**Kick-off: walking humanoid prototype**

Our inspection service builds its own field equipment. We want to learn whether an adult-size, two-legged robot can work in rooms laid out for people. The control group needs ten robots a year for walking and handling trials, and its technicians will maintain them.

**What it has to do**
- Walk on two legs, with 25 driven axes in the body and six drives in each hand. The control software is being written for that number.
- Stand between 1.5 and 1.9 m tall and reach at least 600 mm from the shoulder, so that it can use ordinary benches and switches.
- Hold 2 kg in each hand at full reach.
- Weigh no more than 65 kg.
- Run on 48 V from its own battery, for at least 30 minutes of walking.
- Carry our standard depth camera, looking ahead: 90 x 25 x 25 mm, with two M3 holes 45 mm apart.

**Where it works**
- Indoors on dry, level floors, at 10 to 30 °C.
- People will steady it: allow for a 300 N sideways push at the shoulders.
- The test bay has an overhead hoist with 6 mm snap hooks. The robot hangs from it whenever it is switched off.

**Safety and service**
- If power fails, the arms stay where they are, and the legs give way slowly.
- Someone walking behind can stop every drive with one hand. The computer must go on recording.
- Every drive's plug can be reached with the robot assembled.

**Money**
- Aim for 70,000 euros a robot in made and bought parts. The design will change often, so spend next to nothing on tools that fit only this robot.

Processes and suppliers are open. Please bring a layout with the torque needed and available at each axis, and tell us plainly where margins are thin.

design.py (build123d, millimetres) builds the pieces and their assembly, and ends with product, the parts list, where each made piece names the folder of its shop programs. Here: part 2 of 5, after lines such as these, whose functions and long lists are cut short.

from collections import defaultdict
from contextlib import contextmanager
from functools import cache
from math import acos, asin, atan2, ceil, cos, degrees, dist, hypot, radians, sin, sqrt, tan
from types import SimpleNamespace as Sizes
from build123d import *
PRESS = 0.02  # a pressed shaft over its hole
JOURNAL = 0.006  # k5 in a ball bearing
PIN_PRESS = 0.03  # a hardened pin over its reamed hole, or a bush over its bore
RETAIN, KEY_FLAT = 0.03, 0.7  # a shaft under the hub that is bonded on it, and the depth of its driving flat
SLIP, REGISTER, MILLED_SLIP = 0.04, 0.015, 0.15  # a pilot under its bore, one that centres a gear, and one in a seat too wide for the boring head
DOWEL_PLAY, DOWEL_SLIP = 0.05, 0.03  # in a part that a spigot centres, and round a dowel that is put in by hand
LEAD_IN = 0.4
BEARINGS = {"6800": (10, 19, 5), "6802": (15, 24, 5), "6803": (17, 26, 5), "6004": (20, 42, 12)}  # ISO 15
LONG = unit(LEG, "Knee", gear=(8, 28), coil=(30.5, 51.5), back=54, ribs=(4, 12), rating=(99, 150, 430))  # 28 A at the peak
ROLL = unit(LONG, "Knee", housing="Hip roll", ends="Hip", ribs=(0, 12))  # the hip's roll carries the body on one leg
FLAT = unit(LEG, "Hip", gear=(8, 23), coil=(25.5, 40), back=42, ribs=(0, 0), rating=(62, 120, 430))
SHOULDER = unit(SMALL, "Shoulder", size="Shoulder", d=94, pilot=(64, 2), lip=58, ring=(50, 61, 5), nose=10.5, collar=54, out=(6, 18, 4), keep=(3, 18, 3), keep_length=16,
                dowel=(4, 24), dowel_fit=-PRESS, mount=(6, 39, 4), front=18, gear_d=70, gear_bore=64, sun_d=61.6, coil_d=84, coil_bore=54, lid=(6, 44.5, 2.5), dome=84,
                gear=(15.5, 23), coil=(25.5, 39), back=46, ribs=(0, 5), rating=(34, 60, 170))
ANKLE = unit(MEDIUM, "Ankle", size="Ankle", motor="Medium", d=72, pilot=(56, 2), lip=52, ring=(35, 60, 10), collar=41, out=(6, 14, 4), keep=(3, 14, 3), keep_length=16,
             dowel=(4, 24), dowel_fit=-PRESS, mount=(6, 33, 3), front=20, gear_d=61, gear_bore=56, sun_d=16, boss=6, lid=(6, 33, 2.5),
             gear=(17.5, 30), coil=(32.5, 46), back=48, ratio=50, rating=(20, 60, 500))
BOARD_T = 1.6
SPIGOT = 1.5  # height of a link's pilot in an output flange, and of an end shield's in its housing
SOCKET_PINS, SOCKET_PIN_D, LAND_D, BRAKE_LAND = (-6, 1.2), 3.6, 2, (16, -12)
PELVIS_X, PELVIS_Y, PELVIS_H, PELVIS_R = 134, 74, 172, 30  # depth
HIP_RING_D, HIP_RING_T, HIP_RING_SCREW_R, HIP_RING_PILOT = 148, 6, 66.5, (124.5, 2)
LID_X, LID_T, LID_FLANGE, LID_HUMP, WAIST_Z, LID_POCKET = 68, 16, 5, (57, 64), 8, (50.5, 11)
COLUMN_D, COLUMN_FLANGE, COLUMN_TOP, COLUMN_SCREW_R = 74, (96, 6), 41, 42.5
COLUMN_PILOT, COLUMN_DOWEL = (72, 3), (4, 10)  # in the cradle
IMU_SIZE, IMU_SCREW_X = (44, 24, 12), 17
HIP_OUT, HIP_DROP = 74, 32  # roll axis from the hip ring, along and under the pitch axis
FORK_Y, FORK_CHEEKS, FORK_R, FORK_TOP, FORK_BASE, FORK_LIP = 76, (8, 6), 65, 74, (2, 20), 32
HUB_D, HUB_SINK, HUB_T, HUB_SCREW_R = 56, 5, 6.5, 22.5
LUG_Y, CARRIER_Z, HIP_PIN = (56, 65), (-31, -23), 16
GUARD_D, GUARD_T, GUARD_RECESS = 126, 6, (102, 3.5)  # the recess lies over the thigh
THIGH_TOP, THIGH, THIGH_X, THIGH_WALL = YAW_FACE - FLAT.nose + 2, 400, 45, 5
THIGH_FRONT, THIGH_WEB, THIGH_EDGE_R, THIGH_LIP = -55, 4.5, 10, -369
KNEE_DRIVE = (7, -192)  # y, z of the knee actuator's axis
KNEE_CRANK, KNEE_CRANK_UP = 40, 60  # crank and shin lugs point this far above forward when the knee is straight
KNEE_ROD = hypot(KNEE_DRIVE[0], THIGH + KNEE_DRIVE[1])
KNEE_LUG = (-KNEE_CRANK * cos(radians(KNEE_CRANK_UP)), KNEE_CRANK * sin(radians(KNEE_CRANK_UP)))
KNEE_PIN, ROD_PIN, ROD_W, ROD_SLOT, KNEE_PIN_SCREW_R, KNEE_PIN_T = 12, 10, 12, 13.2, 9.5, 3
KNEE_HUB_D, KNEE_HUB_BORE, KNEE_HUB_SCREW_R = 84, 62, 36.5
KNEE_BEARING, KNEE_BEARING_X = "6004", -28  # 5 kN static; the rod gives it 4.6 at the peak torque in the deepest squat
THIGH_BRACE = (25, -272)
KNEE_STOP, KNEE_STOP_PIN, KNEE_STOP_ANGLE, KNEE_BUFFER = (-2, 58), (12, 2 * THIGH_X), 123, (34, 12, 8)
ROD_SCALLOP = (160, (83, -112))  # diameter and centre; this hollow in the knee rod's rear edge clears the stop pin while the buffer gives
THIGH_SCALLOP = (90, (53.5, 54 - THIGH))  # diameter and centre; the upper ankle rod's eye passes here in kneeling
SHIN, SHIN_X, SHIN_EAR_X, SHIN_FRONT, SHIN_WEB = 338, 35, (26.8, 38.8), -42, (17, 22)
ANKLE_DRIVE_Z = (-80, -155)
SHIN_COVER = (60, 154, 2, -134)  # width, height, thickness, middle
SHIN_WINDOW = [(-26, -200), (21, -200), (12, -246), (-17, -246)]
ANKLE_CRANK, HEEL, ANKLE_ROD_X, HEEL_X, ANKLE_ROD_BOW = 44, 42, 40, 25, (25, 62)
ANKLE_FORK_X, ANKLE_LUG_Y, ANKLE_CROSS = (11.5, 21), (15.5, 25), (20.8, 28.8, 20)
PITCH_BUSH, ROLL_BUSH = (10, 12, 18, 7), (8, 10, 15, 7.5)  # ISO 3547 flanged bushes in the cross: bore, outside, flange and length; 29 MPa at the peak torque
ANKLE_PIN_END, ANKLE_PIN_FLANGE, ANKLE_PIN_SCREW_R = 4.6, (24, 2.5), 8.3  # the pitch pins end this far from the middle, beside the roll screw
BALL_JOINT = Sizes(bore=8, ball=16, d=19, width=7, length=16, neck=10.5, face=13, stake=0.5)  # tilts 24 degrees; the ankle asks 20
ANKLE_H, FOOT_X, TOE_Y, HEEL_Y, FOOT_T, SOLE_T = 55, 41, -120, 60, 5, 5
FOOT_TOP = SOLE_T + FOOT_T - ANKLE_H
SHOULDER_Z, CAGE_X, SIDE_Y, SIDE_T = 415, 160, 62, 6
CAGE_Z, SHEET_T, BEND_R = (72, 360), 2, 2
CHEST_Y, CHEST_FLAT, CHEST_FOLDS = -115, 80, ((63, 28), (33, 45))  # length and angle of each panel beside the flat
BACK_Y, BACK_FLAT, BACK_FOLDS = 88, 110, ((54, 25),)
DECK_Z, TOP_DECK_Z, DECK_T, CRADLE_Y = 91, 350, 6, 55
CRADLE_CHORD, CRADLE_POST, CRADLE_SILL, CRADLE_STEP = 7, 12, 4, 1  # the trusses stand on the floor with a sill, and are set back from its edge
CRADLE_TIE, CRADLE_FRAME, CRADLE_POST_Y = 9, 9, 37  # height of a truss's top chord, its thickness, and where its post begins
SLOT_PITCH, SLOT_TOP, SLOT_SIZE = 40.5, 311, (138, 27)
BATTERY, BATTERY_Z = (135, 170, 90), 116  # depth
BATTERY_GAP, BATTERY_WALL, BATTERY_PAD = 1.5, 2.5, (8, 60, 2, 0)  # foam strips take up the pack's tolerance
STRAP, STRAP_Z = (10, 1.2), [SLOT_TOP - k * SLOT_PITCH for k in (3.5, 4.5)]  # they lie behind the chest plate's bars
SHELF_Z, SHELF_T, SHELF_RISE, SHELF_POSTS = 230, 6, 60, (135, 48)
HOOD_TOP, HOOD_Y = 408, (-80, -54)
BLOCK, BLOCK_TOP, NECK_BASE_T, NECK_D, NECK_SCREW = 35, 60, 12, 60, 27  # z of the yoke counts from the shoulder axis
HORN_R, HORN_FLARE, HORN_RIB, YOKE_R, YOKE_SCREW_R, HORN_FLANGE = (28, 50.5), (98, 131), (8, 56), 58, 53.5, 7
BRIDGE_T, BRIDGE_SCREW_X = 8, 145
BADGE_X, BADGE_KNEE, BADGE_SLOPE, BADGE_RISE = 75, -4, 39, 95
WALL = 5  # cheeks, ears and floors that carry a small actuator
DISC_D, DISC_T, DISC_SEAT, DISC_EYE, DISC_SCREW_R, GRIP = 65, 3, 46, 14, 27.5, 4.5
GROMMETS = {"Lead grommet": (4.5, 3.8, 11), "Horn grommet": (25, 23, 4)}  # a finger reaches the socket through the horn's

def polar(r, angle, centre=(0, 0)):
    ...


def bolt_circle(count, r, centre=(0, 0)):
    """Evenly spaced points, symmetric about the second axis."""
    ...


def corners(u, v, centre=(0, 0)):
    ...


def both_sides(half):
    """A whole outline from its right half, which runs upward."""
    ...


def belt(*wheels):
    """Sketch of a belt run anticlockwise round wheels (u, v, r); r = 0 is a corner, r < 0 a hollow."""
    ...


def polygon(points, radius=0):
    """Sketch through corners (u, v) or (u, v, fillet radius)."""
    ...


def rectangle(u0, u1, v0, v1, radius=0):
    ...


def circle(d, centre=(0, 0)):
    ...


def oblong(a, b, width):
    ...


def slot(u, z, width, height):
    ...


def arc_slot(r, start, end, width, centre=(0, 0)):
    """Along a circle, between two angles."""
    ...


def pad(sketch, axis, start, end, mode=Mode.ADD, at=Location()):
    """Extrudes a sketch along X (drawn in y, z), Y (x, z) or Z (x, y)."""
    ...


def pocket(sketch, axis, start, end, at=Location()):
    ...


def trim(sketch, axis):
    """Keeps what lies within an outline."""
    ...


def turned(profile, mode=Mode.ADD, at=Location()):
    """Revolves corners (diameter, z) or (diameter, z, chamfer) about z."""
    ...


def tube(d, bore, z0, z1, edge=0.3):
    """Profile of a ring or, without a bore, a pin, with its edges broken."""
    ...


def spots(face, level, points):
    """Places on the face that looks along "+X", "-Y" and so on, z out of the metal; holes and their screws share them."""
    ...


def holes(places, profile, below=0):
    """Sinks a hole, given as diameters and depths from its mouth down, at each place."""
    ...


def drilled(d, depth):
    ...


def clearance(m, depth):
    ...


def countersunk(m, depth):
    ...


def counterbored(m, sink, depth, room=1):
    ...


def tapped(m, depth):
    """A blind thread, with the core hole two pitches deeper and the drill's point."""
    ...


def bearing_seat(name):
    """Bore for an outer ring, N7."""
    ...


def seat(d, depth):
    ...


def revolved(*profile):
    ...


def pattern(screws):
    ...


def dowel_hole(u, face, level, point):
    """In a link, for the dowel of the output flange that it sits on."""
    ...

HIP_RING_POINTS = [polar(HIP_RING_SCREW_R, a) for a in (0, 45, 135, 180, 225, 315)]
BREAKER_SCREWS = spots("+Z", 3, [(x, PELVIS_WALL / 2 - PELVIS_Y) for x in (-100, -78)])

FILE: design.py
HIP_RING_PROFILE = [*tube(HIP_RING_D, LONG.pilot[0], 0, HIP_RING_T, LEAD_IN), (LONG.d + 0.6, 0), (LONG.d + 0.6, -HIP_RING_PILOT[1]),
                    (HIP_RING_PILOT[0] - MILLED_SLIP, -HIP_RING_PILOT[1], LEAD_IN), (HIP_RING_PILOT[0] - MILLED_SLIP, 0)]
GUARD_PROFILE = [*tube(GUARD_D, FLAT.pilot[0], 0, GUARD_T, LEAD_IN)[:2], (GUARD_RECESS[0], GUARD_T, LEAD_IN), (GUARD_RECESS[0], GUARD_T - GUARD_RECESS[1]),
                 (FLAT.pilot[0], GUARD_T - GUARD_RECESS[1]), (FLAT.pilot[0], 0, LEAD_IN)]


def make_hip_ring():
    with BuildPart() as part:
        turned(HIP_RING_PROFILE)
        holes(spots("+Z", HIP_RING_T, pattern(LONG.mount)), drilled(LONG.mount[2], HIP_RING_T))
        holes(spots("+Z", HIP_RING_T, HIP_RING_POINTS), countersunk(5, HIP_RING_T))
        for middle in range(0, 360, 45):
            pocket(arc_slot(51.5, middle - 9, middle + 9, 11), "Z", 0, HIP_RING_T)
    return part.part


def make_guard_ring():
    """Lies under the heads of the hip yaw actuator's tie bolts."""
    with BuildPart() as part:
        turned(GUARD_PROFILE)
        holes(spots("+Z", GUARD_T, pattern(FLAT.mount)), clearance(FLAT.mount[2], GUARD_T))
    return part.part


def make_imu():
    w, d, h = IMU_SIZE
    with BuildPart() as part:
        pad(rectangle(-w / 2, w / 2, -d / 2, d / 2, 3), "Z", 0, h)
        holes(spots("-Z", 0, [(-IMU_SCREW_X, 0), (IMU_SCREW_X, 0)]), drilled(3, 6))
    return part.part


def make_breaker():
    """Sloping DC breaker on a flat foot."""
    with BuildPart() as part:
        pad(rectangle(-108, -71, -PELVIS_Y, -28), "Z", 0, 3)
        tilt = Pos(-104, 0, 2) * Rot(0, 25, 0)
        pad(polygon([(-44, 0), (0, 0), (0, 42), (-44, 42), (-44, 32), (-52, 32), (-52, 10), (-44, 10)]), "Y", -65, -29, at=tilt)
        pad(rectangle(-58, -52, 16, 26), "Y", -58, -36, at=tilt)
        for seam in (rectangle(-30, 1, 20.5, 21.5), rectangle(-30.5, -29.5, -1, 43), rectangle(-32, -28, 4, 12), rectangle(-32, -28, 30, 38)):
            pocket(seam, "Y", -65, -64, at=tilt)
        holes(BREAKER_SCREWS, clearance(3, 3))
    return part.part


# ================================================================ hip
ROLL_AXIS = (HIP_OUT, -HIP_DROP)
HUB_POINTS = bolt_circle(8, HUB_SCREW_R)
HIP_OUTPUT_X = LONG.nose - HIP_RING_T


@cache
def make_hip_fork():
    """x along the pitch axis from the hip ring. The roll actuator sits behind the rear cheek, the hub in the front one."""
    x0, x1 = FORK_BASE
    front, rear = FORK_CHEEKS
    gap = lambda bottom, r: polygon([(front - FORK_Y, bottom, r), (FORK_Y - rear, bottom, r), (FORK_Y - rear, FORK_TOP - 5, 40), (front - FORK_Y, FORK_TOP - 5, FORK_Y - 5)])
    with BuildPart() as part:
        pad(belt((x0, FORK_TOP, 0), (x0, -64, 0), (*ROLL_AXIS, FORK_R), (8, FORK_TOP - 80, 80)), "Y", -FORK_Y, FORK_Y)
        trim(polygon([(-FORK_Y, -120), (FORK_Y, -120), (FORK_Y, FORK_TOP, 46), (-FORK_Y, FORK_TOP, FORK_Y)]), "X")
        pocket(gap(-120, 0), "X", x1, 200)
        pocket(gap(-60, 9) - circle(LONG.collar + 7), "X", x0, x1 - 6)
        pocket(polygon([(FORK_LIP, -14, 50), (66, -46, 40), (90, -52), (80, 66), (FORK_LIP, 45, 30)]), "Z", 40, FORK_TOP)  # the roof ends on a land, not in a feather edge
        holes(spots("-X", x0, [(0, 0)]), seat(LONG.collar, HIP_OUTPUT_X - x0))
        holes(spots("+X", x1, pattern(LONG.out)), clearance(5, x1 - HIP_OUTPUT_X))
        dowel_hole(LONG, "-X", HIP_OUTPUT_X, (LONG.out[1], 0))
        holes(spots("+Y", FORK_Y, [ROLL_AXIS]), seat(ROLL.pilot[0], rear + 2))
        holes(spots("+Y", FORK_Y, bolt_circle(8, ROLL.mount[1], ROLL_AXIS)), drilled(ROLL.mount[2], rear))
        holes(spots("-Y", -FORK_Y, [ROLL_AXIS]), [*seat(HUB_D, HUB_SINK), (22, HUB_SINK), (22, front)])
        holes(spots("-Y", -FORK_Y, bolt_circle(8, HUB_SCREW_R, ROLL_AXIS)), drilled(3, front))
        holes(spots("-Y", -FORK_Y, [polar(ROLL.out[1], 45 * k, ROLL_AXIS) for k in range(8)]), drilled(8, front))  # for the driver
        holes(spots("-Y", -FORK_Y, [polar(45, 45 - 45 * k, ROLL_AXIS) for k in range(5)]), drilled(25, front + 4))
        holes(spots("-Y", -FORK_Y, [polar(59, a, ROLL_AXIS) for a in (22.5, 202.5, 292.5)]), tapped(3, 4))
    return part.part


HIP_HUB_PROFILE = [(22, 0), (HUB_D - SLIP, 0, LEAD_IN), (HUB_D - SLIP, HUB_T, 0.6), (bearing_seat("6803"), HUB_T, 0.6), (bearing_seat("6803"), 1), (22, 1)]


def make_hip_hub():
    with BuildPart() as part:
        turned(HIP_HUB_PROFILE)
        holes(spots("+Z", HUB_T, HUB_POINTS), countersunk(3, HUB_T))
    return part.part


HIP_PIN_PROFILE = [(12, -20), (HIP_PIN + 2 * PRESS, -20, LEAD_IN), (HIP_PIN + 2 * PRESS, -11.5), (17 + JOURNAL, -10), (17 + JOURNAL, 0),
                   (19.5, 0), (19.5, 1.5, 0.3), (12, 1.5, 0.3)]


def make_hip_pin():
    with BuildPart() as part:
        turned(HIP_PIN_PROFILE)
    return part.part


def make_hip_carrier():
    """Origin at the hip centre. The yaw actuator hangs under its ring."""
    (y0, y1), (z0, z1), rear_r, front_r = LUG_Y, CARRIER_Z, 36, 28
    with BuildPart() as part:
        pad(belt((0, 0, FLAT.d / 2), (rear_r, y1, 0), (-rear_r, y1, 0), (0, 0.01, FLAT.d / 2), (-front_r, -y1, 0), (front_r, -y1, 0)), "Z", z0, z1)
        for r, start, end in ((rear_r, y0, y1), (front_r, -y1, -y0)):
            pad(belt((-r, z0, 0), (r, z0, 0), (0, 0, r)), "Y", start, end)
        holes(spots("-Z", z0, [(0, 0)]), seat(FLAT.dome + 0.2, z1 - z0))
        holes(spots("+Z", z1, pattern(FLAT.mount)), drilled(FLAT.mount[2], z1 - z0))
        holes(spots("+Y", y1, [(0, 0)]), seat(ROLL.collar, y1 - FORK_Y + ROLL.nose))
        holes(spots("+Y", y1, pattern(ROLL.out)), clearance(5, y1 - y0))
        dowel_hole(ROLL, "+Y", FORK_Y - ROLL.nose, (0, ROLL.out[1]))
        holes(spots("-Y", -y1, pattern(ROLL.out)), drilled(8, y1 - y0))
        holes(spots("-Y", -y1, [(0, 0)]), seat(HIP_PIN, y1 - y0))
    return part.part


# ================================================================ thigh and knee
KNEE_AXIS = (0, -THIGH)
KNEE_PIN_POINTS = [(0, -KNEE_PIN_SCREW_R), (0, KNEE_PIN_SCREW_R)]
THIGH_PLATE = 7


@cache
def make_thigh():
    """Origin at the hip centre; a channel that is open to the rear."""
    inner, front = THIGH_X - THIGH_WALL, THIGH_FRONT
    with BuildPart() as part:
        pad(belt((front, THIGH_TOP, 0), (front, THIGH_LIP, 0), (-42, THIGH_LIP - 14, -14), (*KNEE_AXIS, 19), (228, -340, -200), (*KNEE_DRIVE, 61), (42, THIGH_TOP, 0)),
            "X", -THIGH_X, THIGH_X)
        trim(polygon([(-THIGH_X, front, THIGH_EDGE_R), (THIGH_X, front, THIGH_EDGE_R), (THIGH_X, 100), (-THIGH_X, 100)]), "Z")
        pocket(rectangle(-inner, inner, -500, THIGH_TOP - THIGH_PLATE, 10.5), "Y", front + THIGH_WEB, 100)
        for top, bottom in ((-109, -200), (-228, -336)):
            pocket(rectangle(-27, 27, bottom, top, 6), "Y", front, front + THIGH_WEB)
        pocket(oblong((-34, -242), (-30, -335), 14), "X", -THIGH_X, THIGH_X)
        pocket(polygon([(-40, -116), (36, -116), (-40, -152)], 6), "X", -THIGH_X, -inner)
        pocket(circle(*THIGH_SCALLOP), "X", inner, THIGH_X)
        holes(spots("+Z", THIGH_TOP, [(0, 0)]), seat(FLAT.collar, 2))
        holes(spots("+Z", THIGH_TOP, pattern(FLAT.out)), clearance(5, THIGH_PLATE))
        dowel_hole(FLAT, "+Z", THIGH_TOP - 2, (FLAT.out[1], 0))
        holes(spots("+X", THIGH_X, [KNEE_DRIVE]), seat(LONG.pilot[0], THIGH_WALL))
        holes(spots("+X", THIGH_X, bolt_circle(8, LONG.mount[1], KNEE_DRIVE)), drilled(4, THIGH_WALL))
        holes(spots("-X", -THIGH_X, [KNEE_DRIVE]), seat(KNEE_HUB_BORE, THIGH_WALL))
        holes(spots("-X", -THIGH_X, bolt_circle(6, KNEE_HUB_SCREW_R, KNEE_DRIVE)), drilled(3, THIGH_WALL))
        for face, x in (("+X", THIGH_X), ("-X", -THIGH_X)):
            holes(spots(face, x, [KNEE_AXIS]), seat(KNEE_PIN, THIGH_WALL))
            holes(spots(face, x, [(y, z - THIGH) for y, z in KNEE_PIN_POINTS]), drilled(3, THIGH_WALL))
            holes(spots(face, x, [THIGH_BRACE]), countersunk(4, THIGH_WALL))
            holes(spots(face, x, [(KNEE_STOP[0], KNEE_STOP[1] - THIGH)]), seat(KNEE_STOP_PIN[0] - PIN_PRESS, THIGH_WALL))
    return part.part


KNEE_OUTPUT_X, CRANK_X = THIGH_X - LONG.nose, 16
CRANK_PIN, CRANK_EYE_R = polar(KNEE_CRANK, 225), 13
CRANK_SET_SCREW = spots("-Z", CRANK_PIN[1] - ROD_PIN / 2, [((CRANK_X + ROD_SLOT / 2) / 2, CRANK_PIN[0])])[0]  # its tip, on the rod's pin


@cache
def make_knee_crank():
    """Forked; x along the knee actuator's axis, with a journal in the inner wall's hub."""
    hub_r, journal, _, width = 27, *BEARINGS[KNEE_BEARING]
    with BuildPart() as part:
        pad(belt((0, 0, hub_r), (*CRANK_PIN, CRANK_EYE_R)), "X", -CRANK_X, CRANK_X)
        pad(circle(2 * hub_r - 2), "X", CRANK_X, KNEE_OUTPUT_X)
        pad(circle(LONG.hollow - SLIP), "X", KNEE_OUTPUT_X, KNEE_OUTPUT_X + SPIGOT)
        pad(circle(journal + 5), "X", KNEE_BEARING_X, -CRANK_X)
        pad(circle(journal - RETAIN), "X", KNEE_BEARING_X - width, KNEE_BEARING_X)  # set in retaining compound, for a press would load the actuator's bearing
        pocket(rectangle(-60, 60, -60, -7.5), "X", -ROD_SLOT / 2, ROD_SLOT / 2)
        holes(spots("-X", -CRANK_X, pattern(LONG.out)), counterbored(5, CRANK_X + KNEE_OUTPUT_X - 10, CRANK_X + KNEE_OUTPUT_X))
        dowel_hole(LONG, "+X", KNEE_OUTPUT_X, (0, LONG.out[1]))
        holes(spots("+X", KNEE_OUTPUT_X + SPIGOT, [(0, 0)]), drilled(12, KNEE_OUTPUT_X + SPIGOT - KNEE_BEARING_X + width))
        holes(spots("-X", -CRANK_X, [CRANK_PIN]), seat(ROD_PIN - PIN_PRESS, 2 * CRANK_X))
        holes([CRANK_SET_SCREW], drilled(4, CRANK_EYE_R - ROD_PIN / 2 + 1), below=ROD_PIN / 2 - CRANK_EYE_R)
    return part.part


def make_knee_rod():
    """Flat in x, y; its eyes lie on y."""
    eye = 11.5
    with BuildPart() as part:
        pad(belt((0, 0, eye), (-27, -28, -20), (-27, 28 - KNEE_ROD, -20), (0, -KNEE_ROD, eye), (27, 28 - KNEE_ROD, -20), (27, -28, -20)), "Z", -ROD_W / 2, ROD_W / 2)
        pocket(circle(*ROD_SCALLOP), "Z", -ROD_W / 2, ROD_W / 2)
        holes(spots("+Z", ROD_W / 2, [(0, 0), (0, -KNEE_ROD)]), seat(ROD_PIN + 2, ROD_W))
    return part.part


KNEE_HUB_T, KNEE_HUB_IN = 3, -THIGH_X - KNEE_BEARING_X
KNEE_HUB_FLOOR = KNEE_HUB_IN + BEARINGS[KNEE_BEARING][2]
KNEE_HUB_PROFILE = [(27, -2), (46, -2), (52, KNEE_HUB_T), (KNEE_HUB_D, KNEE_HUB_T, 1), (KNEE_HUB_D, 0), (KNEE_HUB_BORE - SLIP, 0), (KNEE_HUB_BORE - SLIP, -THIGH_WALL, LEAD_IN),
                    (50, -THIGH_WALL), (50, KNEE_HUB_IN, LEAD_IN), (bearing_seat(KNEE_BEARING), KNEE_HUB_IN, LEAD_IN), (bearing_seat(KNEE_BEARING), KNEE_HUB_FLOOR), (36, KNEE_HUB_FLOOR),
                    (36, KNEE_HUB_FLOOR + 1), (27, KNEE_HUB_FLOOR + 1)]


def make_knee_hub():
    with BuildPart() as part:
        turned(KNEE_HUB_PROFILE)
        holes(spots("+Z", KNEE_HUB_T, bolt_circle(6, KNEE_HUB_SCREW_R)), countersunk(3, KNEE_HUB_T))
    return part.part


KNEE_PIN_PROFILE = [(0, -19), (KNEE_PIN - PRESS, -19, 0.6), (KNEE_PIN - PRESS, 0), (26, 0), (26, KNEE_PIN_T, 0.4), (11, KNEE_PIN_T), (11, 4.5, 1), (0, 4.5)]


def make_knee_pin():
    with BuildPart() as part:
        turned(KNEE_PIN_PROFILE)
        holes(spots("+Z", KNEE_PIN_T, KNEE_PIN_POINTS), clearance(3, KNEE_PIN_T))
    return part.part


# ================================================================ shin, ankle and foot
SHIN_CABLE_HOLE, SHIN_CABLE_SLOT = (-30, sum(ANKLE_DRIVE_Z) / 2), (11, 20)  # a plug passes its sleeve
SHIN_COVER_POINTS = [(x, z) for x in (-24, 0, 24) for z in (72, 16.5, -68)]
BUFFER_FACE = Rot(-KNEE_STOP_ANGLE, 0, 0) * Pos(0, KNEE_STOP[0] + KNEE_STOP_PIN[0] / 2 + KNEE_BUFFER[2], KNEE_STOP[1]) * Rot(90, 0, 0)  # on the shin's heel, z toward the pin
ANKLE_PIN_POINTS = [(-ANKLE_PIN_SCREW_R, 0), (ANKLE_PIN_SCREW_R, 0)]
FOOT_POINTS = [(-14, -16), (14, -16), (-14, 16), (14, 16)]
FOOT_SCREWS = spots("-Z", FOOT_TOP - FOOT_T, FOOT_POINTS)

@cache
def make_shin():
    """Origin on the knee axis. The upper ankle actuator drives on the outer side, the lower one on the inner."""
    (upper, lower), (web0, web1), (ear0, ear1), front = ANKLE_DRIVE_Z, SHIN_WEB, SHIN_EAR_X, SHIN_FRONT
    lug_x, lug_r, saddle, kink, inside, rear = 14, 14, -38, -54, front + 6, ANKLE.d / 2 + 3.5
    w, h, t, middle = SHIN_COVER
    with BuildPart() as part:
        pad(belt((0, 0, 18), (front, kink, 0), (front + 60, -205, 60), (-114, -325, -100), (0, -SHIN, 13), (115, -300, -100), (0, lower, rear), (0, upper, rear),
                 (40, -25, -20)), "X", -ear1, ear1)
        pad(belt((*KNEE_LUG, lug_r), (front, kink, 0), (KNEE_LUG[0] + lug_r, kink, 0)), "X", 2 - ear0, ear0 - 2)
        trim(polygon(both_sides([(ANKLE_FORK_X[1], -SHIN - 20), (ANKLE_FORK_X[1], -290, 150), (SHIN_X, -225, 150), (SHIN_X, -45, 20), (ear1, -25, 20), (ear1, 60)])), "Y")
        pocket(rectangle(-ear0, ear0, saddle, 80, 5), "Y", KNEE_LUG[0] + lug_r, 60)
        pad(belt((0, upper, rear), (47.5, saddle - 10, 0), (47.5, saddle, 0), (0, saddle, 0)), "X", -web1, web1)  # heel for the knee's buffer, braced by both webs
        pocket(rectangle(-web1, web1, -10, 10), "Z", 0, 10, BUFFER_FACE)
        for side in (1, -1):
            pocket(oblong((side * (lug_x + ear0) / 2, saddle + 5), (side * (lug_x + ear0) / 2, 80), ear0 - lug_x), "Y", -60, 60)
            pocket(polygon([(inside, -42, 8.5), (inside, -207, 30), (-23, -250, 8.5), (60, -250), (60, -42)]), "X", side * web1, side * 50)
        pocket(rectangle(-ROD_SLOT / 2, ROD_SLOT / 2, 2, 80, 4.5), "Y", -60, 60)
        pocket(rectangle(-ANKLE_FORK_X[0], ANKLE_FORK_X[0], -SHIN - 30, -SHIN + 30, 4.5), "Y", -60, 60)
        for floor, end in ((inside, -210), (-32, -228), (-26.5, -246), (-21, -264), (-15.5, -282), (-10.5, -300)):  # it follows the front in steps
            pocket(rectangle(-web0, web0, end, -48, 8.5), "Y", floor, 60)
        pocket(rectangle(-8.5, 8.5, saddle + 2, -4, 8.2), "Y", front + 12, 0)
        pocket(circle(27, polar(ANKLE_CRANK, 46, (0, upper))), "X", web1, 50)  # for the upper rod's eye at the top of its stroke
        pocket(slot(*SHIN_CABLE_HOLE, *SHIN_CABLE_SLOT), "X", -web1, web1)
        pocket(polygon(SHIN_WINDOW, 8.5), "X", -web1, web1)
        for z, side, face in ((upper, 1, "+X"), (lower, -1, "-X")):
            for start, end, room in ((web0, -50, 1), (web1, 50, 3)):
                pocket(circle(ANKLE.d + room, (0, z)), "X", side * start, side * end)
            holes(spots(face, side * web1, [(0, z)]), drilled(ANKLE.pilot[0], WALL))
            holes(spots(face, side * web1, bolt_circle(6, ANKLE.mount[1], (0, z))), countersunk(3, WALL))
            pocket(rectangle(-13, 13, z - 26, z + 10, 5), "Y", front, inside)
        pocket(rectangle(-w / 2 - 0.2, w / 2 + 0.2, middle - h / 2 - 0.2, middle + h / 2 + 0.2, 5.2), "Y", front, front + t)
        holes(spots("-Y", front + t, [(x, z + middle) for x, z in SHIN_COVER_POINTS]), drilled(3, inside - front - t + 1))
        pocket(rectangle(-11, 11, kink + 0.5, kink + 14.5, 4.2), "Y", front, front + 1.6)
        holes(spots("-Y", front + 1.6, [(-7, kink + 4), (0, kink + 10), (7, kink + 4)]), tapped(2, 2.5))
        for face, side in (("+X", 1), ("-X", -1)):
            holes(spots(face, side * ear1, [(0, 0)]), seat(KNEE_PIN + 2, ear1 - ear0))
        holes(spots("+X", lug_x, [KNEE_LUG]), drilled(ROD_PIN - PIN_PRESS, 2 * lug_x))
        for face, side in (("+X", 1), ("-X", -1)):
            holes(spots(face, side * ANKLE_FORK_X[1], [(0, -SHIN)]), seat(PITCH_BUSH[0], ANKLE_FORK_X[1]))
            holes(spots(face, side * ANKLE_FORK_X[1], [(y, z - SHIN) for y, z in ANKLE_PIN_POINTS]), drilled(3, ANKLE_FORK_X[1]))
    return part.part


@cache
def make_pad(width, height, thickness, radius):
    """Cut from rubber sheet, and glued on."""
    with BuildPart() as part:
        pad(rectangle(-width / 2, width / 2, -height / 2, height / 2, radius), "Z", 0, thickness)
    return part.part


def make_shin_cover():
    w, h, t, _ = SHIN_COVER
    with BuildPart() as part:
        pad(rectangle(-w / 2, w / 2, -h / 2, h / 2, 5), "Z", 0, t)
        holes(spots("+Z", t, SHIN_COVER_POINTS), countersunk(3, t))
    return part.part


ANKLE_CRANK_T = ANKLE_ROD_X - BALL_JOINT.length / 2 - SHIN_WEB[0] - ANKLE.nose


def make_ankle_crank():
    with BuildPart() as part:
        pad(belt((0, 0, 20), (0, ANKLE_CRANK, 8.5)), "Z", 0, ANKLE_CRANK_T)
        pad(circle(ANKLE.hollow - SLIP), "Z", -SPIGOT, 0)
        holes(spots("+Z", ANKLE_CRANK_T, [(0, 0)]), drilled(10, ANKLE_CRANK_T + SPIGOT))
        holes(spots("+Z", ANKLE_CRANK_T, pattern(ANKLE.out)), counterbored(ANKLE.out[2], ANKLE_CRANK_T - GRIP, ANKLE_CRANK_T, 0.5))
        dowel_hole(ANKLE, "-Z", 0, (0, ANKLE.out[1]))
        holes(spots("+Z", ANKLE_CRANK_T, [(0, ANKLE_CRANK)]), drilled(BALL_JOINT.bore, ANKLE_CRANK_T))
    return part.part


def ankle_rod_length(k):
    return SHIN + ANKLE_DRIVE_Z[k]


def make_ankle_rod(k):
    """Flat in x, y; the upper one is bowed round the lower actuator."""
    length, eye, t, half = ankle_rod_length(k), BALL_JOINT.d / 2 + 3.5, BALL_JOINT.width, 7 if k == 0 else 5
    bore, edge, (bow, apex) = BALL_JOINT.d - PRESS, BALL_JOINT.stake, ANKLE_ROD_BOW
    with BuildPart() as part:
        pad(polygon([(-half, 0), *([(bow - half, -apex, 100)] if k == 0 else []), (-half, -length), (half, -length), *([(bow + half, -apex, 114)] if k == 0 else []), (half, 0)]), "Z", -t / 2, t / 2)
        for y in (0, -length):
            pad(circle(2 * eye, (0, y)), "Z", -t / 2, t / 2)
        fillet([e for e in part.edges().filter_by(Axis.Z) if any(abs(hypot(e.center().X, e.center().Y - y) - eye) < 0.01 and abs(e.center().Y - y) > 1 for y in (0, -length))], 8)
        holes(spots("+Z", t / 2, [(0, 0), (0, -length)]), [(bore + 2 * edge, 0), (bore, edge), (bore, t - edge), (bore + 2 * edge, t)])
    return part.part


def make_ankle_cross():
    x, y, z = (size / 2 for size in ANKLE_CROSS)
    with BuildPart() as part:
        pad(rectangle(-y, y, -z, z, 2), "X", -x, x)
        for axis, half, bush in (("X", x, PITCH_BUSH), ("Y", y, ROLL_BUSH)):
            holes([*spots("+" + axis, half, [(0, 0)]), *spots("-" + axis, -half, [(0, 0)])], seat(bush[1], half))
    return part.part


ANKLE_PIN_PROFILE = [(0, ANKLE_PIN_END - ANKLE_FORK_X[1]), (PITCH_BUSH[0] - SLIP, ANKLE_PIN_END - ANKLE_FORK_X[1], LEAD_IN), (PITCH_BUSH[0] - SLIP, 0),
                     (ANKLE_PIN_FLANGE[0], 0), (*ANKLE_PIN_FLANGE, LEAD_IN), (0, ANKLE_PIN_FLANGE[1])]


def make_ankle_pin():
    """Slides into the shin's fork; with its two screws out it is drawn by the flange, and the foot comes off."""
    with BuildPart() as part:
        turned(ANKLE_PIN_PROFILE)
        holes(spots("+Z", ANKLE_PIN_FLANGE[1], ANKLE_PIN_POINTS), countersunk(3, ANKLE_PIN_FLANGE[1]))
    return part.part


def make_ankle_bracket():
    """Origin at the ankle centre: two lugs for the roll screw, and the heel bar for the rods."""
    base, lug, bar_x, bar_r = -22, ANKLE_LUG_Y, HEEL_X - BALL_JOINT.length / 2, 8
    with BuildPart() as part:
        pad(belt((0, -2, 26), (24, HEEL - 9, -10), (14, HEEL + bar_r, 0), (-14, HEEL + bar_r, 0), (-24, HEEL - 9, -10)), "Z", FOOT_TOP, base)
        pad(belt((-16, -42, 0), (16, -42, 0), (22, -28, -6), (0, -2, 26), (-22, -28, -6)), "Z", FOOT_TOP, FOOT_TOP + 10)
        for side in (1, -1):
            pad(belt((-10, base, 0), (10, base, 0), (0, 0, 10)), "Y", side * lug[0], side * lug[1])
        with BuildPart():
            pad(belt((HEEL - bar_r, base, 0), (HEEL + bar_r, base, 0), (HEEL, 0, bar_r)), "X", -bar_x, bar_x)
            trim(polygon(both_sides([(14, base), (14, base + 5, 5), (bar_x, -7), (bar_x, 10)])), "Y")
        holes(spots("-Y", -lug[1], [(0, 0)]), seat(ROLL_BUSH[0], 2 * lug[1]))
        for face, side in (("+X", 1), ("-X", -1)):
            holes(spots(face, side * bar_x, [(HEEL, 0)]), tapped(BALL_JOINT.bore, 11))
        holes(FOOT_SCREWS, tapped(5, 11), below=FOOT_T)
        for size in ((0, 7, 18, 56), (0, 0, 42, 18)):
            pocket(slot(*size), "Z", FOOT_TOP, base - 6)
    return part.part


def foot_outline():
    return rectangle(-FOOT_X, FOOT_X, TOE_Y, HEEL_Y, 5)


def make_foot():
    with BuildPart() as part:
        pad(foot_outline(), "Z", FOOT_TOP - FOOT_T, FOOT_TOP)
        for side in (1, -1):
            pad(polygon([(TOE_Y + 8, FOOT_TOP), (HEEL_Y - 4, FOOT_TOP), (HEEL_Y - 4, FOOT_TOP + 2), (HEEL_Y - 12, FOOT_TOP + 6), (-40, FOOT_TOP + 6), (TOE_Y + 8, FOOT_TOP + 1)]), "X", side * 28, side * 33)
        holes(FOOT_SCREWS, countersunk(5, FOOT_T))
        holes(spots("+Z", FOOT_TOP, [(0, -55), (0, TOE_Y + 12)]), drilled(3, FOOT_T))
    return part.part


def make_sole():
    with BuildPart() as part:
        pad(foot_outline(), "Z", 0, SOLE_T)
        holes(spots("-Z", 0, FOOT_POINTS), drilled(12, SOLE_T))  # the foot's screws come out through it
    return part.part


# ================================================================ waist and cage
COLUMN_SCREWS = spots("-Z", COLUMN_TOP - COLUMN_FLANGE[1], bolt_circle(8, COLUMN_SCREW_R))
WAIST_OUTPUT = WAIST_Z + FLAT.nose
COLUMN_PROFILE = [(FLAT.collar, LID_T + 1, LEAD_IN), (COLUMN_D, LID_T + 1, 0.5), (COLUMN_D, COLUMN_TOP - COLUMN_FLANGE[1]), (COLUMN_FLANGE[0], COLUMN_TOP - COLUMN_FLANGE[1], 0.5),
                  (COLUMN_FLANGE[0], COLUMN_TOP, 0.5), (COLUMN_PILOT[0] - SLIP, COLUMN_TOP), (COLUMN_PILOT[0] - SLIP, COLUMN_TOP + COLUMN_PILOT[1], LEAD_IN),
                  (66, COLUMN_TOP + COLUMN_PILOT[1], 0.5), (66, WAIST_OUTPUT + 10), (22, WAIST_OUTPUT + 10), (22, WAIST_OUTPUT), (FLAT.collar, WAIST_OUTPUT)]
COLUMN_DOWEL_AT = (COLUMN_SCREW_R, 0)
SIDE_X, DECK_TOP = CAGE_X - SIDE_T, DECK_Z + DECK_T
DECK_SCREWS = spots("+Z", DECK_TOP, corners(SIDE_X - 7, 18))
BOX_SCREWS = spots("+Z", DECK_TOP + 4, corners(79, 45, (0, -15)))
CONTACTOR_AT, CONVERTER_AT, UNIT_SCREW_Y = (114, -32), (-114, -10), 31
RESISTOR_AT, RESISTOR_FEET, RESISTOR_H = (-118, -62), ((-20, 11), (20, -11)), 16  # the deck is its heat sink
CUT_OUT, CUT_OUT_TAB = (16, 11), (5, 8)  # diameter and height of the thermal switch on it; its tabs' distance from the middle, and their height
SIDE_LOW, SIDE_TOP = spots("+X", CAGE_X, [(y, DECK_Z - 9.5) for y in (-38, 0, 38)]), spots("+X", CAGE_X, [(y, TOP_DECK_Z + 3) for y in (-48, 48)])
SIDE_SHELF = spots("+X", CAGE_X, [(y, SHELF_Z + SHELF_T / 2) for y in (-30, 30)])
SIDE_DECK = spots("+X", CAGE_X, [(y, DECK_Z + DECK_T / 2) for y in (-34, 0, 34)])
GUSSET_POINTS = corners(29, 25, (0, -112))
HOOD_SCREWS = spots("-Z", TOP_DECK_Z, [(x, sum(HOOD_Y) / 2 - 1) for x in (-119, 119)])
CABLE_WAY = (76, 118, 54, 74)  # a window in every deck and shelf, on either side
TURNED_ROUND = Rot(0, 0, 180)


def make_waist_column():
    with BuildPart() as part:
        turned(COLUMN_PROFILE)
        holes(spots("+Z", WAIST_OUTPUT + 10, pattern(FLAT.out)), clearance(5, 10))
        dowel_hole(FLAT, "-Z", WAIST_OUTPUT, (0, FLAT.out[1]))
        holes(COLUMN_SCREWS, clearance(4, COLUMN_FLANGE[1]))
        holes(spots("+Z", COLUMN_TOP, [COLUMN_DOWEL_AT]), drilled(COLUMN_DOWEL[0] - PRESS, COLUMN_FLANGE[1]))
    return part.part


def make_cradle():
    """The cage's floor, from the waist column to the side plates: two closed trusses, which carry the upper body's roll."""
    low, high, chord, post, inner = COLUMN_TOP, CAGE_Z[0], CRADLE_CHORD, CRADLE_POST / 2, CRADLE_Y - CRADLE_FRAME
    foot, shoulder, floor, tie, r = 60, 128, low + chord, DECK_Z - CRADLE_TIE, 6.5
    run, sill = (shoulder - foot) / (high - low), floor + CRADLE_SILL
    set_back = polygon(both_sides([(foot - 1.5, floor, 10), (foot - 1.5 + run * (high - low), high + chord, 14), (SIDE_X - 12, high + chord, r), (SIDE_X - 12, DECK_Z + 10)]))
    with BuildPart() as part:
        pad(polygon(both_sides([(foot, low), (shoulder, high, 20), (SIDE_X, high), (SIDE_X, DECK_Z)])), "Y", -CRADLE_Y, CRADLE_Y)
        for s in (1, -1):
            pocket(polygon([(s * post, sill), (s * (foot - 2.5), sill, 10), (s * (foot - 2.5 + run * (tie - sill)), tie), (s * post, tie)], r), "Y", -CRADLE_Y, CRADLE_Y)
            pocket(set_back, "Y", s * (CRADLE_Y - CRADLE_STEP), s * CRADLE_Y)
            pocket(rectangle(s * 56, s * 140, -inner, inner, 10), "Z", 0, DECK_Z)
            pocket(rectangle(s * (post + r), s * 70, -inner, inner, r), "Z", floor, DECK_Z)
        pocket(rectangle(-20, 20, -CRADLE_POST_Y, CRADLE_POST_Y), "Z", floor, DECK_Z)
        holes(spots("-Z", low, [(0, 0)]), seat(COLUMN_PILOT[0], chord))
        holes(spots("-Z", low, [COLUMN_DOWEL_AT]), drilled(COLUMN_DOWEL[0] + DOWEL_PLAY, chord))
        holes(COLUMN_SCREWS, drilled(4, chord), below=COLUMN_FLANGE[1])
        holes(DECK_SCREWS, tapped(4, 8), below=DECK_T)
        holes([*SIDE_LOW, *(TURNED_ROUND * p for p in SIDE_LOW)], tapped(5, 8), below=SIDE_T)
    return part.part


def fold_line(y, flat, folds):
    """Plan of a bent sheet's outer face, from its middle to its left edge."""
    points = [(0, y), (flat, y)]
    for length, angle in folds:
        points.append(polar(length, angle if y < 0 else -angle, points[-1]))
    return points


def inset(points, by):
    """The line that runs `by` to the left of an open one."""
    ways = [degrees(atan2(b[1] - a[1], b[0] - a[0])) for a, b in zip(points, points[1:])]
    return [polar(by / cos(radians(after - before) / 2), (before + after) / 2 + 90, p) for p, before, after in zip(points, ways[:1] + ways, ways + ways[-1:])]


def bent(points):
    """Section of a sheet whose outer face runs anticlockwise along the points."""
    inner = inset(points, SHEET_T)
    return polygon([points[0], *((*p, BEND_R + SHEET_T) for p in points[1:-1]), points[-1], inner[-1], *((*p, BEND_R) for p in inner[-2:0:-1]), inner[0]])


CHEST_HALF, BACK_HALF = fold_line(CHEST_Y, CHEST_FLAT, CHEST_FOLDS), fold_line(-BACK_Y, BACK_FLAT, BACK_FOLDS)  # the back plate is drawn facing -y too


def whole(half):
    return [*((-x, y) for x, y in half[:0:-1]), *half[1:]]


def panels(half, k):
    """The two panels k of a bent plate: x runs from the fold, and y into the metal."""
    (x0, y0), (x1, y1) = half[k], half[k + 1]
    return [(s, Pos(s * x0, y0) * Rot(0, 0, s * degrees(atan2(y1 - y0, x1 - x0)))) for s in (1, -1)]


def panel_spots(half, k, points):
    return [at * p for s, at in panels(half, k) for p in spots("-Y", 0, [(s * u, z) for u, z in points])]


DECK_MID, TOP_DECK_MID = DECK_Z + DECK_T / 2, TOP_DECK_Z + DECK_T / 2
CHEST_LOW, CHEST_TOP, CHEST_BADGE = (panel_spots(CHEST_HALF, k, [p]) for k, p in ((1, (54, DECK_MID)), (1, (54, TOP_DECK_MID)), (0, (64, TOP_DECK_MID))))
BACK_LOW, BACK_TOP = (panel_spots(BACK_HALF, 0, [(85, z)]) for z in (DECK_MID, TOP_DECK_MID))
STOP_Z, CHARGE_AT = 266, (98, 148)


def make_chest_plate():
    with BuildPart() as part:
        pad(bent(whole(CHEST_HALF)), "Z", *CAGE_Z)
        for k in range(6):
            pocket(slot(0, SLOT_TOP - k * SLOT_PITCH, *SLOT_SIZE), "Y", CHEST_Y, CHEST_Y + SHEET_T)
        for s, at in panels(CHEST_HALF, 1):
            for z in (278, 139):
                pocket(slot(s * 23, z, 27, 105), "Y", 0, SHEET_T, at)
        holes(panel_spots(CHEST_HALF, 2, [(18.5, 331 - 37.5 * k) for k in range(7)]), drilled(21, SHEET_T))
        spare = [*panel_spots(CHEST_HALF, 1, [(54, z) for z in (160, 224, 288)]), *panel_spots(CHEST_HALF, 0, [(68, z) for z in (128, 210, 291, 335)] + [(63, 81)]),
                 *spots("-Y", CHEST_Y, [(0, 81), (0, TOP_DECK_MID)])]
        holes([*CHEST_LOW, *CHEST_TOP, *CHEST_BADGE, *spare], clearance(3, SHEET_T))
    return part.part


def make_back_plate():
    with BuildPart() as part:
        pad(bent(whole(BACK_HALF)), "Z", *CAGE_Z)
        for k in (0, 2, 3, 4, 5):
            pocket(slot(0, SLOT_TOP - k * SLOT_PITCH, 170 if k > 2 else 200, SLOT_SIZE[1]), "Y", -BACK_Y, SHEET_T - BACK_Y)
        for s, at in panels(BACK_HALF, 1):
            for z in (278, 139):
                pocket(slot(s * 27, z, 27, 105), "Y", 0, SHEET_T, at)
        for s in (1, -1):
            pocket(slot(s * 65, SLOT_TOP - SLOT_PITCH, 70, SLOT_SIZE[1]), "Y", -BACK_Y, SHEET_T - BACK_Y)
        pocket(slot(0, 340, 150, 13), "Y", -BACK_Y, SHEET_T - BACK_Y)
        holes(spots("-Y", -BACK_Y, [(0, STOP_Z)]), drilled(22.3, SHEET_T))  # IEC 60947-5-1 panel hole
        holes(spots("-Y", -BACK_Y, [CHARGE_AT]), drilled(8.2, SHEET_T))
        holes([*BACK_LOW, *BACK_TOP], clearance(3, SHEET_T))
    return part.part


def deck_outline(gap=0):
    """The inside of the cage."""
    front = inset(CHEST_HALF, SHEET_T + gap)[1:]
    back = [(x, -y) for x, y in inset(BACK_HALF, SHEET_T + gap)[1:]]
    ends = [(SIDE_X, a[1] + (b[1] - a[1]) * (SIDE_X - a[0]) / (b[0] - a[0])) for a, b in (front[-2:], back[-2:])]
    return polygon(both_sides([*front[:-1], *ends, *back[-2::-1]]), 4)


def cable_windows(z0, z1):
    x0, x1, y0, y1 = CABLE_WAY
    for s in (1, -1):
        pocket(rectangle(s * x0, s * x1, y0, y1, 6), "Z", z0, z1)


def unit_screws(at):
    return spots("+Z", DECK_TOP + 4, [(at[0], at[1] + s * UNIT_SCREW_Y) for s in (1, -1)])


def make_deck():
    with BuildPart() as part:
        pad(deck_outline(), "Z", DECK_Z, DECK_TOP)
        for y0, y1 in ((-102, -20), (-10, 76)):
            pocket(rectangle(-69, 69, y0, y1, 10), "Z", DECK_Z, DECK_TOP)
        cable_windows(DECK_Z, DECK_TOP)
        for window in ((90, 138, 8, 46), (-138, -90, 29, 46), (96, 132, -56, -8), (-132, -96, -34, 14), (75, 86, -50, 20), (-86, -75, -50, 20)):
            pocket(rectangle(*window, 5), "Z", DECK_Z, DECK_TOP)
        holes(DECK_SCREWS, clearance(4, DECK_T))
        holes([*BOX_SCREWS, *unit_screws(CONTACTOR_AT), *unit_screws(CONVERTER_AT)], drilled(4, DECK_T), below=4)
        holes([Pos(*RESISTOR_AT) * p for p in spots("+Z", DECK_TOP, RESISTOR_FEET)], drilled(3, DECK_T))
        holes([*CHEST_LOW, *(TURNED_ROUND * p for p in BACK_LOW)], tapped(3, 7), below=SHEET_T)
        holes([*SIDE_DECK, *(TURNED_ROUND * p for p in SIDE_DECK)], tapped(3, 7), below=SIDE_T)
    return part.part


def make_top_deck():
    z0, z1 = TOP_DECK_Z, TOP_DECK_Z + DECK_T
    with BuildPart() as part:
        pad(deck_outline(), "Z", z0, z1)
        pocket(rectangle(-BADGE_X - 1, BADGE_X + 1, -130, CHEST_Y + 2 * SHEET_T), "Z", z0, z1)
        pocket(polygon(both_sides([(74, -96), (138, -45), (138, 56), (104, 73)]), 10), "Z", z0, z1)
        holes(HOOD_SCREWS, clearance(3, DECK_T))
        holes([*CHEST_TOP, *(TURNED_ROUND * p for p in BACK_TOP)], tapped(3, 7), below=SHEET_T)
        holes(CHEST_BADGE, tapped(3, 7), below=2 * SHEET_T)
        holes([*SIDE_TOP, *(TURNED_ROUND * p for p in SIDE_TOP)], tapped(3, 7), below=SIDE_T)
    return part.part


def make_side_plate():
    with BuildPart() as part:
        pad(rectangle(-SIDE_Y + 1.5, SIDE_Y - 1.5, CAGE_Z[0], SHOULDER_Z - YOKE_R - 0.2, 2), "X", SIDE_X, CAGE_X)
        for y, z0, z1 in ((49, 102, 222), (49, 244, 268), (20, 276, 342)):
            pocket(rectangle(-y, y, z0, z1, 6), "X", SIDE_X, CAGE_X)
        holes(SIDE_LOW, countersunk(5, SIDE_T))
        holes([*SIDE_TOP, *SIDE_DECK], countersunk(3, SIDE_T))
        holes(SIDE_SHELF, clearance(3, SIDE_T))
        holes(spots("+X", CAGE_X, [(y, z + SHOULDER_Z) for y, z in GUSSET_POINTS]), drilled(5, SIDE_T))
    return part.part


BATTERY_Y = CHEST_Y + SHEET_T + 2
BOX_INSIDE = (BATTERY[0] / 2 + BATTERY_GAP, BATTERY_Y + BATTERY[1] + BATTERY_GAP, BATTERY_Z + BATTERY[2] + BATTERY_GAP)  # x of its sides, y of its back, z of its top


def make_battery_box():
    """The pack slides in from the front, its leads along a slot, and two straps hold it in."""
    (side, end, roof), (x, back, top) = BOX_INSIDE, (size + BATTERY_WALL for size in BOX_INSIDE)
    with BuildPart() as part:
        pad(rectangle(-x, x, DECK_TOP, top, 3), "Y", BATTERY_Y, back)
        pad(rectangle(-86, 86, -70, 40, 6), "Z", DECK_TOP, DECK_TOP + 4)
        pocket(rectangle(-side, side, BATTERY_Z, roof), "Y", BATTERY_Y, end)
        pocket(slot(0, DECK_TOP + 9.5, 84, 13), "Y", BATTERY_Y, back)
        pocket(rectangle(-90, 38, BATTERY_Z + 18, top - 16, 10), "X", -x, x)
        pocket(rectangle(BATTERY_Y, -80, BATTERY_Z + 26, BATTERY_Z + 68), "X", -x, -side)
        pocket(rectangle(-52, 52, -95, 42, 10), "Z", DECK_TOP, top)
        pocket(rectangle(-50, 50, BATTERY_Z + 14, top - 16, 10), "Y", end, back)
        for s in (1, -1):
            pocket(rectangle(s * 46, s * (x - 3), DECK_TOP + 4, BATTERY_Z - 3, 3), "Y", BATTERY_Y + 3, back)
        holes(BOX_SCREWS, clearance(4, 4))
        holes(spots("-Y", BATTERY_Y, both_sides([(60, DECK_TOP + 9.5)])), clearance(3, 3))
    return part.part


def make_battery_strap():
    (width, t), x, back = STRAP, BOX_INSIDE[0] + BATTERY_WALL, BOX_INSIDE[1] + BATTERY_WALL
    with BuildPart() as part:
        pad(rectangle(-x - t, x + t, BATTERY_Y - t, back + t, t) - rectangle(-x, x, BATTERY_Y, back), "Z", -width / 2, width / 2)
    return part.part


def make_brake_resistor():
    """Wire-wound in a finned aluminium case, with two feet."""
    with BuildPart() as part:
        pad(rectangle(-8, 8, 0, RESISTOR_H, 2), "X", -25, 25)
        for y in (-4, 0, 4):
            for s in (1, -1):
                pocket(rectangle(y - 1, y + 1, RESISTOR_H - 2, RESISTOR_H), "X", s * CUT_OUT[0] / 2, s * 25)
        for x, y in RESISTOR_FEET:
            pad(rectangle(x - 5, x + 5, 0, 1.35 * y, 2), "Z", 0, 2)
        holes(spots("+Z", 2, RESISTOR_FEET), clearance(3, 2))
    return part.part


def make_cut_out():
    """Bimetal disc switch with two tabs, and between them the button that resets it."""
    (d, h), (x, tall) = CUT_OUT, CUT_OUT_TAB
    with BuildPart() as part:
        turned([(0, 0), (d, 0), (d, h, 0.5), (4, h), (4, h + 4), (0, h + 4)])
        for s in (1, -1):
            pad(rectangle(s * x - 0.4, s * x + 0.4, -2.4, 2.4), "Z", h, h + tall)
    return part.part


def make_battery():
    w, d, h = BATTERY
    with BuildPart() as part:
        pad(rectangle(-w / 2, w / 2, 0, h, 6), "Y", 0, d)
    return part.part


@cache
def make_boxed_unit(w, d, h):
    """A bought unit on a foot with two holes."""
    with BuildPart() as part:
        pad(rectangle(-w / 2, w / 2, -d / 2, d / 2, 6), "Z", 0, h)
        pad(slot(0, 0, 14, 2 * UNIT_SCREW_Y + 14), "Z", 0, 4)
        holes(spots("+Z", 4, [(0, s * UNIT_SCREW_Y) for s in (1, -1)]), clearance(4, 4))
    return part.part


COMPUTER, COMPUTER_AT, BUS_BOX, BUS_BOX_AT = (128, 104, 46), (-42, -26), (70, 90, 22), (76, -24)
POWER_BOARD, POWER_BOARD_AT, BOARD_RISE = (250, 84), (0, -14), 6
BRANCH_FUSES = {"right shoulder": 10, "right arm": 10, "right knee": 30, "right hip roll": 30, "right hip pitch": 30, "waist": 15,
                "left hip pitch": 30, "left hip roll": 30, "left knee": 30, "left arm": 10, "left shoulder": 10}  # amperes
BRANCH_POINTS = {name: (22 * (k - 5), 26) for k, name in enumerate(BRANCH_FUSES)}
BATTERY_LAND, BATTERY_LEAD_D, CAN_LAND, RESISTOR_LAND = (100, -20), 4.6, (30, -36), (-80, -34)
FUSE_PEGS = [(x - 6, y - 20.5) for x, y in BRANCH_POINTS.values()]  # where each fuse holder is located
DUMP_FUSE, DUMP_FUSE_PEG = 5, (-61, -29.5)  # amperes; it passes a stride's braking, and opens within the resistor's 500 J if the chopper sticks
POWER_BOARD_POINTS = [(60 * k, s * (POWER_BOARD[1] / 2 - 5)) for k in range(-2, 3) for s in (1, -1)]


def foot_points(size, at=(0, 0)):
    return corners(size[0] / 2 - 10, size[1] / 2 - 10, at)


@cache
def make_cased_unit(size):
    """A bought unit with cooling ribs and four tapped feet."""
    w, d, h = size
    with BuildPart() as part:
        pad(rectangle(-w / 2, w / 2, -d / 2, d / 2, 5), "Z", 0, h)
        for k in range(-(w // 20) + 1, w // 20):
            pocket(rectangle(10 * k - 2.5, 10 * k + 2.5, 0.75 * h, h), "Y", -d, d)
        holes(spots("-Z", 0, foot_points(size)), drilled(3, 7))
    return part.part


def make_shelf(upper):
    """z = 0 is its underside."""
    with BuildPart() as part:
        pad(deck_outline(5), "Z", 0, SHELF_T)
        for y in (CHEST_Y + 10, BACK_Y - 13):
            pad(rectangle(-CHEST_FLAT, CHEST_FLAT, y, y + 3), "Z", -8, 0)
        cable_windows(0, SHELF_T)
        holes(spots("+Z", SHELF_T, corners(*SHELF_POSTS)), clearance(4, SHELF_T))
        if upper:
            for x, y in POWER_BOARD_POINTS:
                pad(circle(7, (x + POWER_BOARD_AT[0], y + POWER_BOARD_AT[1])), "Z", SHELF_T, SHELF_T + BOARD_RISE)
            holes([Pos(*POWER_BOARD_AT) * p for p in spots("+Z", SHELF_T + BOARD_RISE, POWER_BOARD_POINTS)], drilled(2.3, 10))
            for window in ((7, 53, -94, 66), (-53, -7, -94, 66), (67, 113, -58, 42), (-113, -67, -58, 42)):
                pocket(rectangle(*window, 10), "Z", 0, SHELF_T)
        else:
            pad(polygon([(-101, SHELF_T), (-82, SHELF_T), (-92, 52), (-101, 52)]), "X", 8, 12)
            holes(spots("-Z", 0, [*foot_points(COMPUTER, COMPUTER_AT), *foot_points(BUS_BOX, BUS_BOX_AT)]), clearance(3, SHELF_T))
            holes([Pos(0, 0, -SHELF_Z) * turn * p for turn in (Location(), TURNED_ROUND) for p in SIDE_SHELF], drilled(2.3, 12), below=SIDE_T)
            for window in ((-88, 4, -94, 4), (-68, 68, 30, 68), (58, 94, -52, 4), (20, 43, -88, 18), (112, 140, -40, 20), (-140, -108, -40, 20)):
                pocket(rectangle(*window, 10), "Z", 0, SHELF_T)
    return part.part


def make_power_board():
    """Fuses and sockets of the 48 V branches, and the brake chopper."""
    w, d = POWER_BOARD
    with BuildPart() as part:
        pad(rectangle(-w / 2, w / 2, -d / 2, d / 2), "Z", 0, BOARD_T)
        holes(spots("+Z", BOARD_T, POWER_BOARD_POINTS), drilled(3.2, BOARD_T))
        holes(spots("+Z", BOARD_T, [(x + dx, y) for x, y in BRANCH_POINTS.values() for dx in SOCKET_PINS]), drilled(SOCKET_PIN_D, BOARD_T))
        holes(spots("+Z", BOARD_T, [*FUSE_PEGS, DUMP_FUSE_PEG]), drilled(2.4, BOARD_T))
        holes(spots("+Z", BOARD_T, both_sides([BATTERY_LAND])), drilled(BATTERY_LEAD_D, BOARD_T))
    return part.part


def make_hood():
    """Shields the wiring over the top deck."""
    z0, (y0, y1) = TOP_DECK_Z + DECK_T, HOOD_Y
    with BuildPart() as part:
        pad(polygon(both_sides([(130, z0), (108, HOOD_TOP, 6)])), "Y", y0, y1)
        pocket(polygon(both_sides([(110, z0), (110, z0 + 9), (122, z0 + 9), (105.5, HOOD_TOP - 4)])), "Y", y0, y1 - 3)
        holes(spots("+Y", y1, [(x, z0 + 28) for x in (-84, -42, 0, 42, 84)]), drilled(16, 3))
        holes(HOOD_SCREWS, drilled(2.3, 8), below=DECK_T)
    return part.part


def make_stop_button():
    """Mushroom head; the origin is on the panel's face."""
    return revolved((0, -40), (20, -40), (20, -14), (22, -14), (22, 0), (29, 0), (29, 8), (18, 8), (18, 14), (40, 14), (40, 20), (30, 25), (0, 26))


def make_charge_socket():
    """5.5 x 2.1 barrel socket; the origin is on the panel's face."""
    return revolved((0, -13), (6.5, -13), (6.5, -8), (8, -8), (8, 0), (10, 0), (10, 2), (5.6, 2), (5.6, -7), (0, -7))


def make_charge_nut():
    with BuildPart() as part:
        pad(polygon(bolt_circle(6, 13 / sqrt(3))), "Z", 0, 4)
        holes(spots("+Z", 4, [(0, 0)]), drilled(8, 4))
    return part.part


def make_stop_nut():
    return revolved(*tube(29, 22, -5, 0))


# ================================================================ shoulder yoke; z from the shoulder axis
HORN_SCREWS, HORN_SEAT_X = spots("+X", BLOCK + 3, bolt_circle(4, 14)), 22
YOKE_POINTS = [polar(YOKE_SCREW_R, a) for a in (72, 108, 195, 220, 320, 345)]
NECK_SCREWS = spots("+Z", BLOCK_TOP + NECK_BASE_T, corners(NECK_SCREW, NECK_SCREW))
BADGE_LINE = [polar(BADGE_RISE, BADGE_SLOPE, (CHEST_Y + SHEET_T, BADGE_KNEE)), (CHEST_Y + SHEET_T, BADGE_KNEE), (CHEST_Y + SHEET_T, TOP_DECK_Z - 5 - SHOULDER_Z)]
BADGE_FACE = Pos(0, *BADGE_LINE[1]) * Rot(BADGE_SLOPE, 0, 0)  # y runs up the slope
BADGE_SCREWS = [BADGE_FACE * Pos(x, 83) for x in (-20, 20)]
HORN_AXIS, RIB_START, RIB_END = Rot(0, 90, 0), HORN_FLARE[1] + 3, CAGE_X - HORN_FLANGE

HORN_PROFILE = [(16, BLOCK - 2), (2 * HORN_R[0] - SLIP, BLOCK - 2, LEAD_IN), (2 * HORN_R[0] - SLIP, HORN_FLARE[0]), (2 * HORN_R[1], HORN_FLARE[1]), (2 * HORN_R[1], RIB_END),
                (2 * YOKE_R, RIB_END), (2 * YOKE_R, CAGE_X, 0.5), (SHOULDER.d + 2, CAGE_X, LEAD_IN), (SHOULDER.d + 2, HORN_FLARE[1] + 1.5), (49, HORN_FLARE[0] - 1), (49, BLOCK + 3), (16, BLOCK + 3)]
HORN_PORT = (139, 30)  # the arm's cables leave at this x, and this far above the rear


def make_yoke_block():
    y, z = inset(BADGE_LINE, SHEET_T)[1]
    slope = tan(radians(BADGE_SLOPE))
    nose = [(y + (BLOCK_TOP - z) / slope, BLOCK_TOP), (-58, z - (58 + y) * slope)]
    with BuildPart() as part:
        pad(polygon([(-BLOCK, -32), (BLOCK, -32), (BLOCK, BLOCK_TOP), *nose, (-58, 28), (-BLOCK, 16, 10)]), "X", -BLOCK, BLOCK)
        pocket(rectangle(-HORN_SEAT_X, HORN_SEAT_X, -28, 48, 6.5), "Y", -30, BLOCK)
        pocket(rectangle(-18, 18, -22, 9, 6.5), "Y", -BLOCK, -30)
        for window in (rectangle(-21, 21, 30.5, 50, 6.5), circle(16)):
            pocket(window, "X", -BLOCK, BLOCK)
        pocket(rectangle(-BRIDGE_T / 2 - 0.1, BRIDGE_T / 2 + 0.1, BLOCK_TOP - 6, BLOCK_TOP), "X", -BLOCK, BLOCK)
        holes(spots("+Z", BLOCK_TOP, [(0, 16)]), drilled(14, 14))
        for turn in (Location(), TURNED_ROUND):
            holes([turn * p for p in spots("+X", BLOCK, [(0, 0)])], seat(2 * HORN_R[0], 2))
            holes([turn * p for p in HORN_SCREWS], drilled(5, BLOCK - 2 - HORN_SEAT_X), below=5)
        holes(NECK_SCREWS, tapped(5, 11), below=NECK_BASE_T)
        holes(BADGE_SCREWS, tapped(4, 7), below=SHEET_T)
    return part.part


def horn_port(r):
    return Rot(HORN_PORT[1], 0, 0) * spots("+Y", r, [(HORN_PORT[0], 0)])[0]


@cache
def make_horn():
    """x along the shoulder axis; it hides the rear of the pitch actuator."""
    half, tip = HORN_RIB[0] / 2, HORN_RIB[1]
    root = sqrt((HORN_R[1] + 4.5) ** 2 - (half + 4.5) ** 2)
    ribs = [(*polar(hypot(u, v), degrees(atan2(v, u)) + 90 * k), r) for k in range(4)
            for u, v, r in ((root, -half - 4.5, -4.5), (tip, -half, 0), (tip, half, 0), (root, half + 4.5, -4.5), (0, 0, HORN_R[1]))]
    with BuildPart() as part:
        turned(HORN_PROFILE, at=HORN_AXIS)
        pad(belt(*ribs) - circle(SHOULDER.d + 3), "X", RIB_START, RIB_END)
        holes(HORN_SCREWS, clearance(5, 5))
        holes(spots("+X", CAGE_X, YOKE_POINTS), drilled(4, HORN_FLANGE))
        holes([horn_port(YOKE_R)], drilled(GROMMETS["Horn grommet"][0], 22))
        holes(spots("+Z", tip, [(BRIDGE_SCREW_X, 0)]), drilled(3, 10))
    return part.part


def make_bridge():
    """Web over both horns, with a window on either side of the neck."""
    rib, cone = HORN_RIB[1], HORN_R[1] + 0.4
    with BuildPart() as part:
        pad(polygon(both_sides([(BLOCK + 0.3, BLOCK_TOP - 6), (BLOCK + 0.3, 30), (40, 30), (40, 54, 14), (122, 54, 9), (122, cone - 6), (HORN_FLARE[1] - 0.2, cone), (RIB_START - 0.3, cone),
                                (RIB_START - 0.3, rib), (RIB_END - 0.6, rib), (RIB_END - 0.6, BLOCK_TOP)])), "Y", -BRIDGE_T / 2, BRIDGE_T / 2)
        holes(spots("+Z", BLOCK_TOP, [(-BRIDGE_SCREW_X, 0), (BRIDGE_SCREW_X, 0)]), clearance(3, BLOCK_TOP - rib))
    return part.part
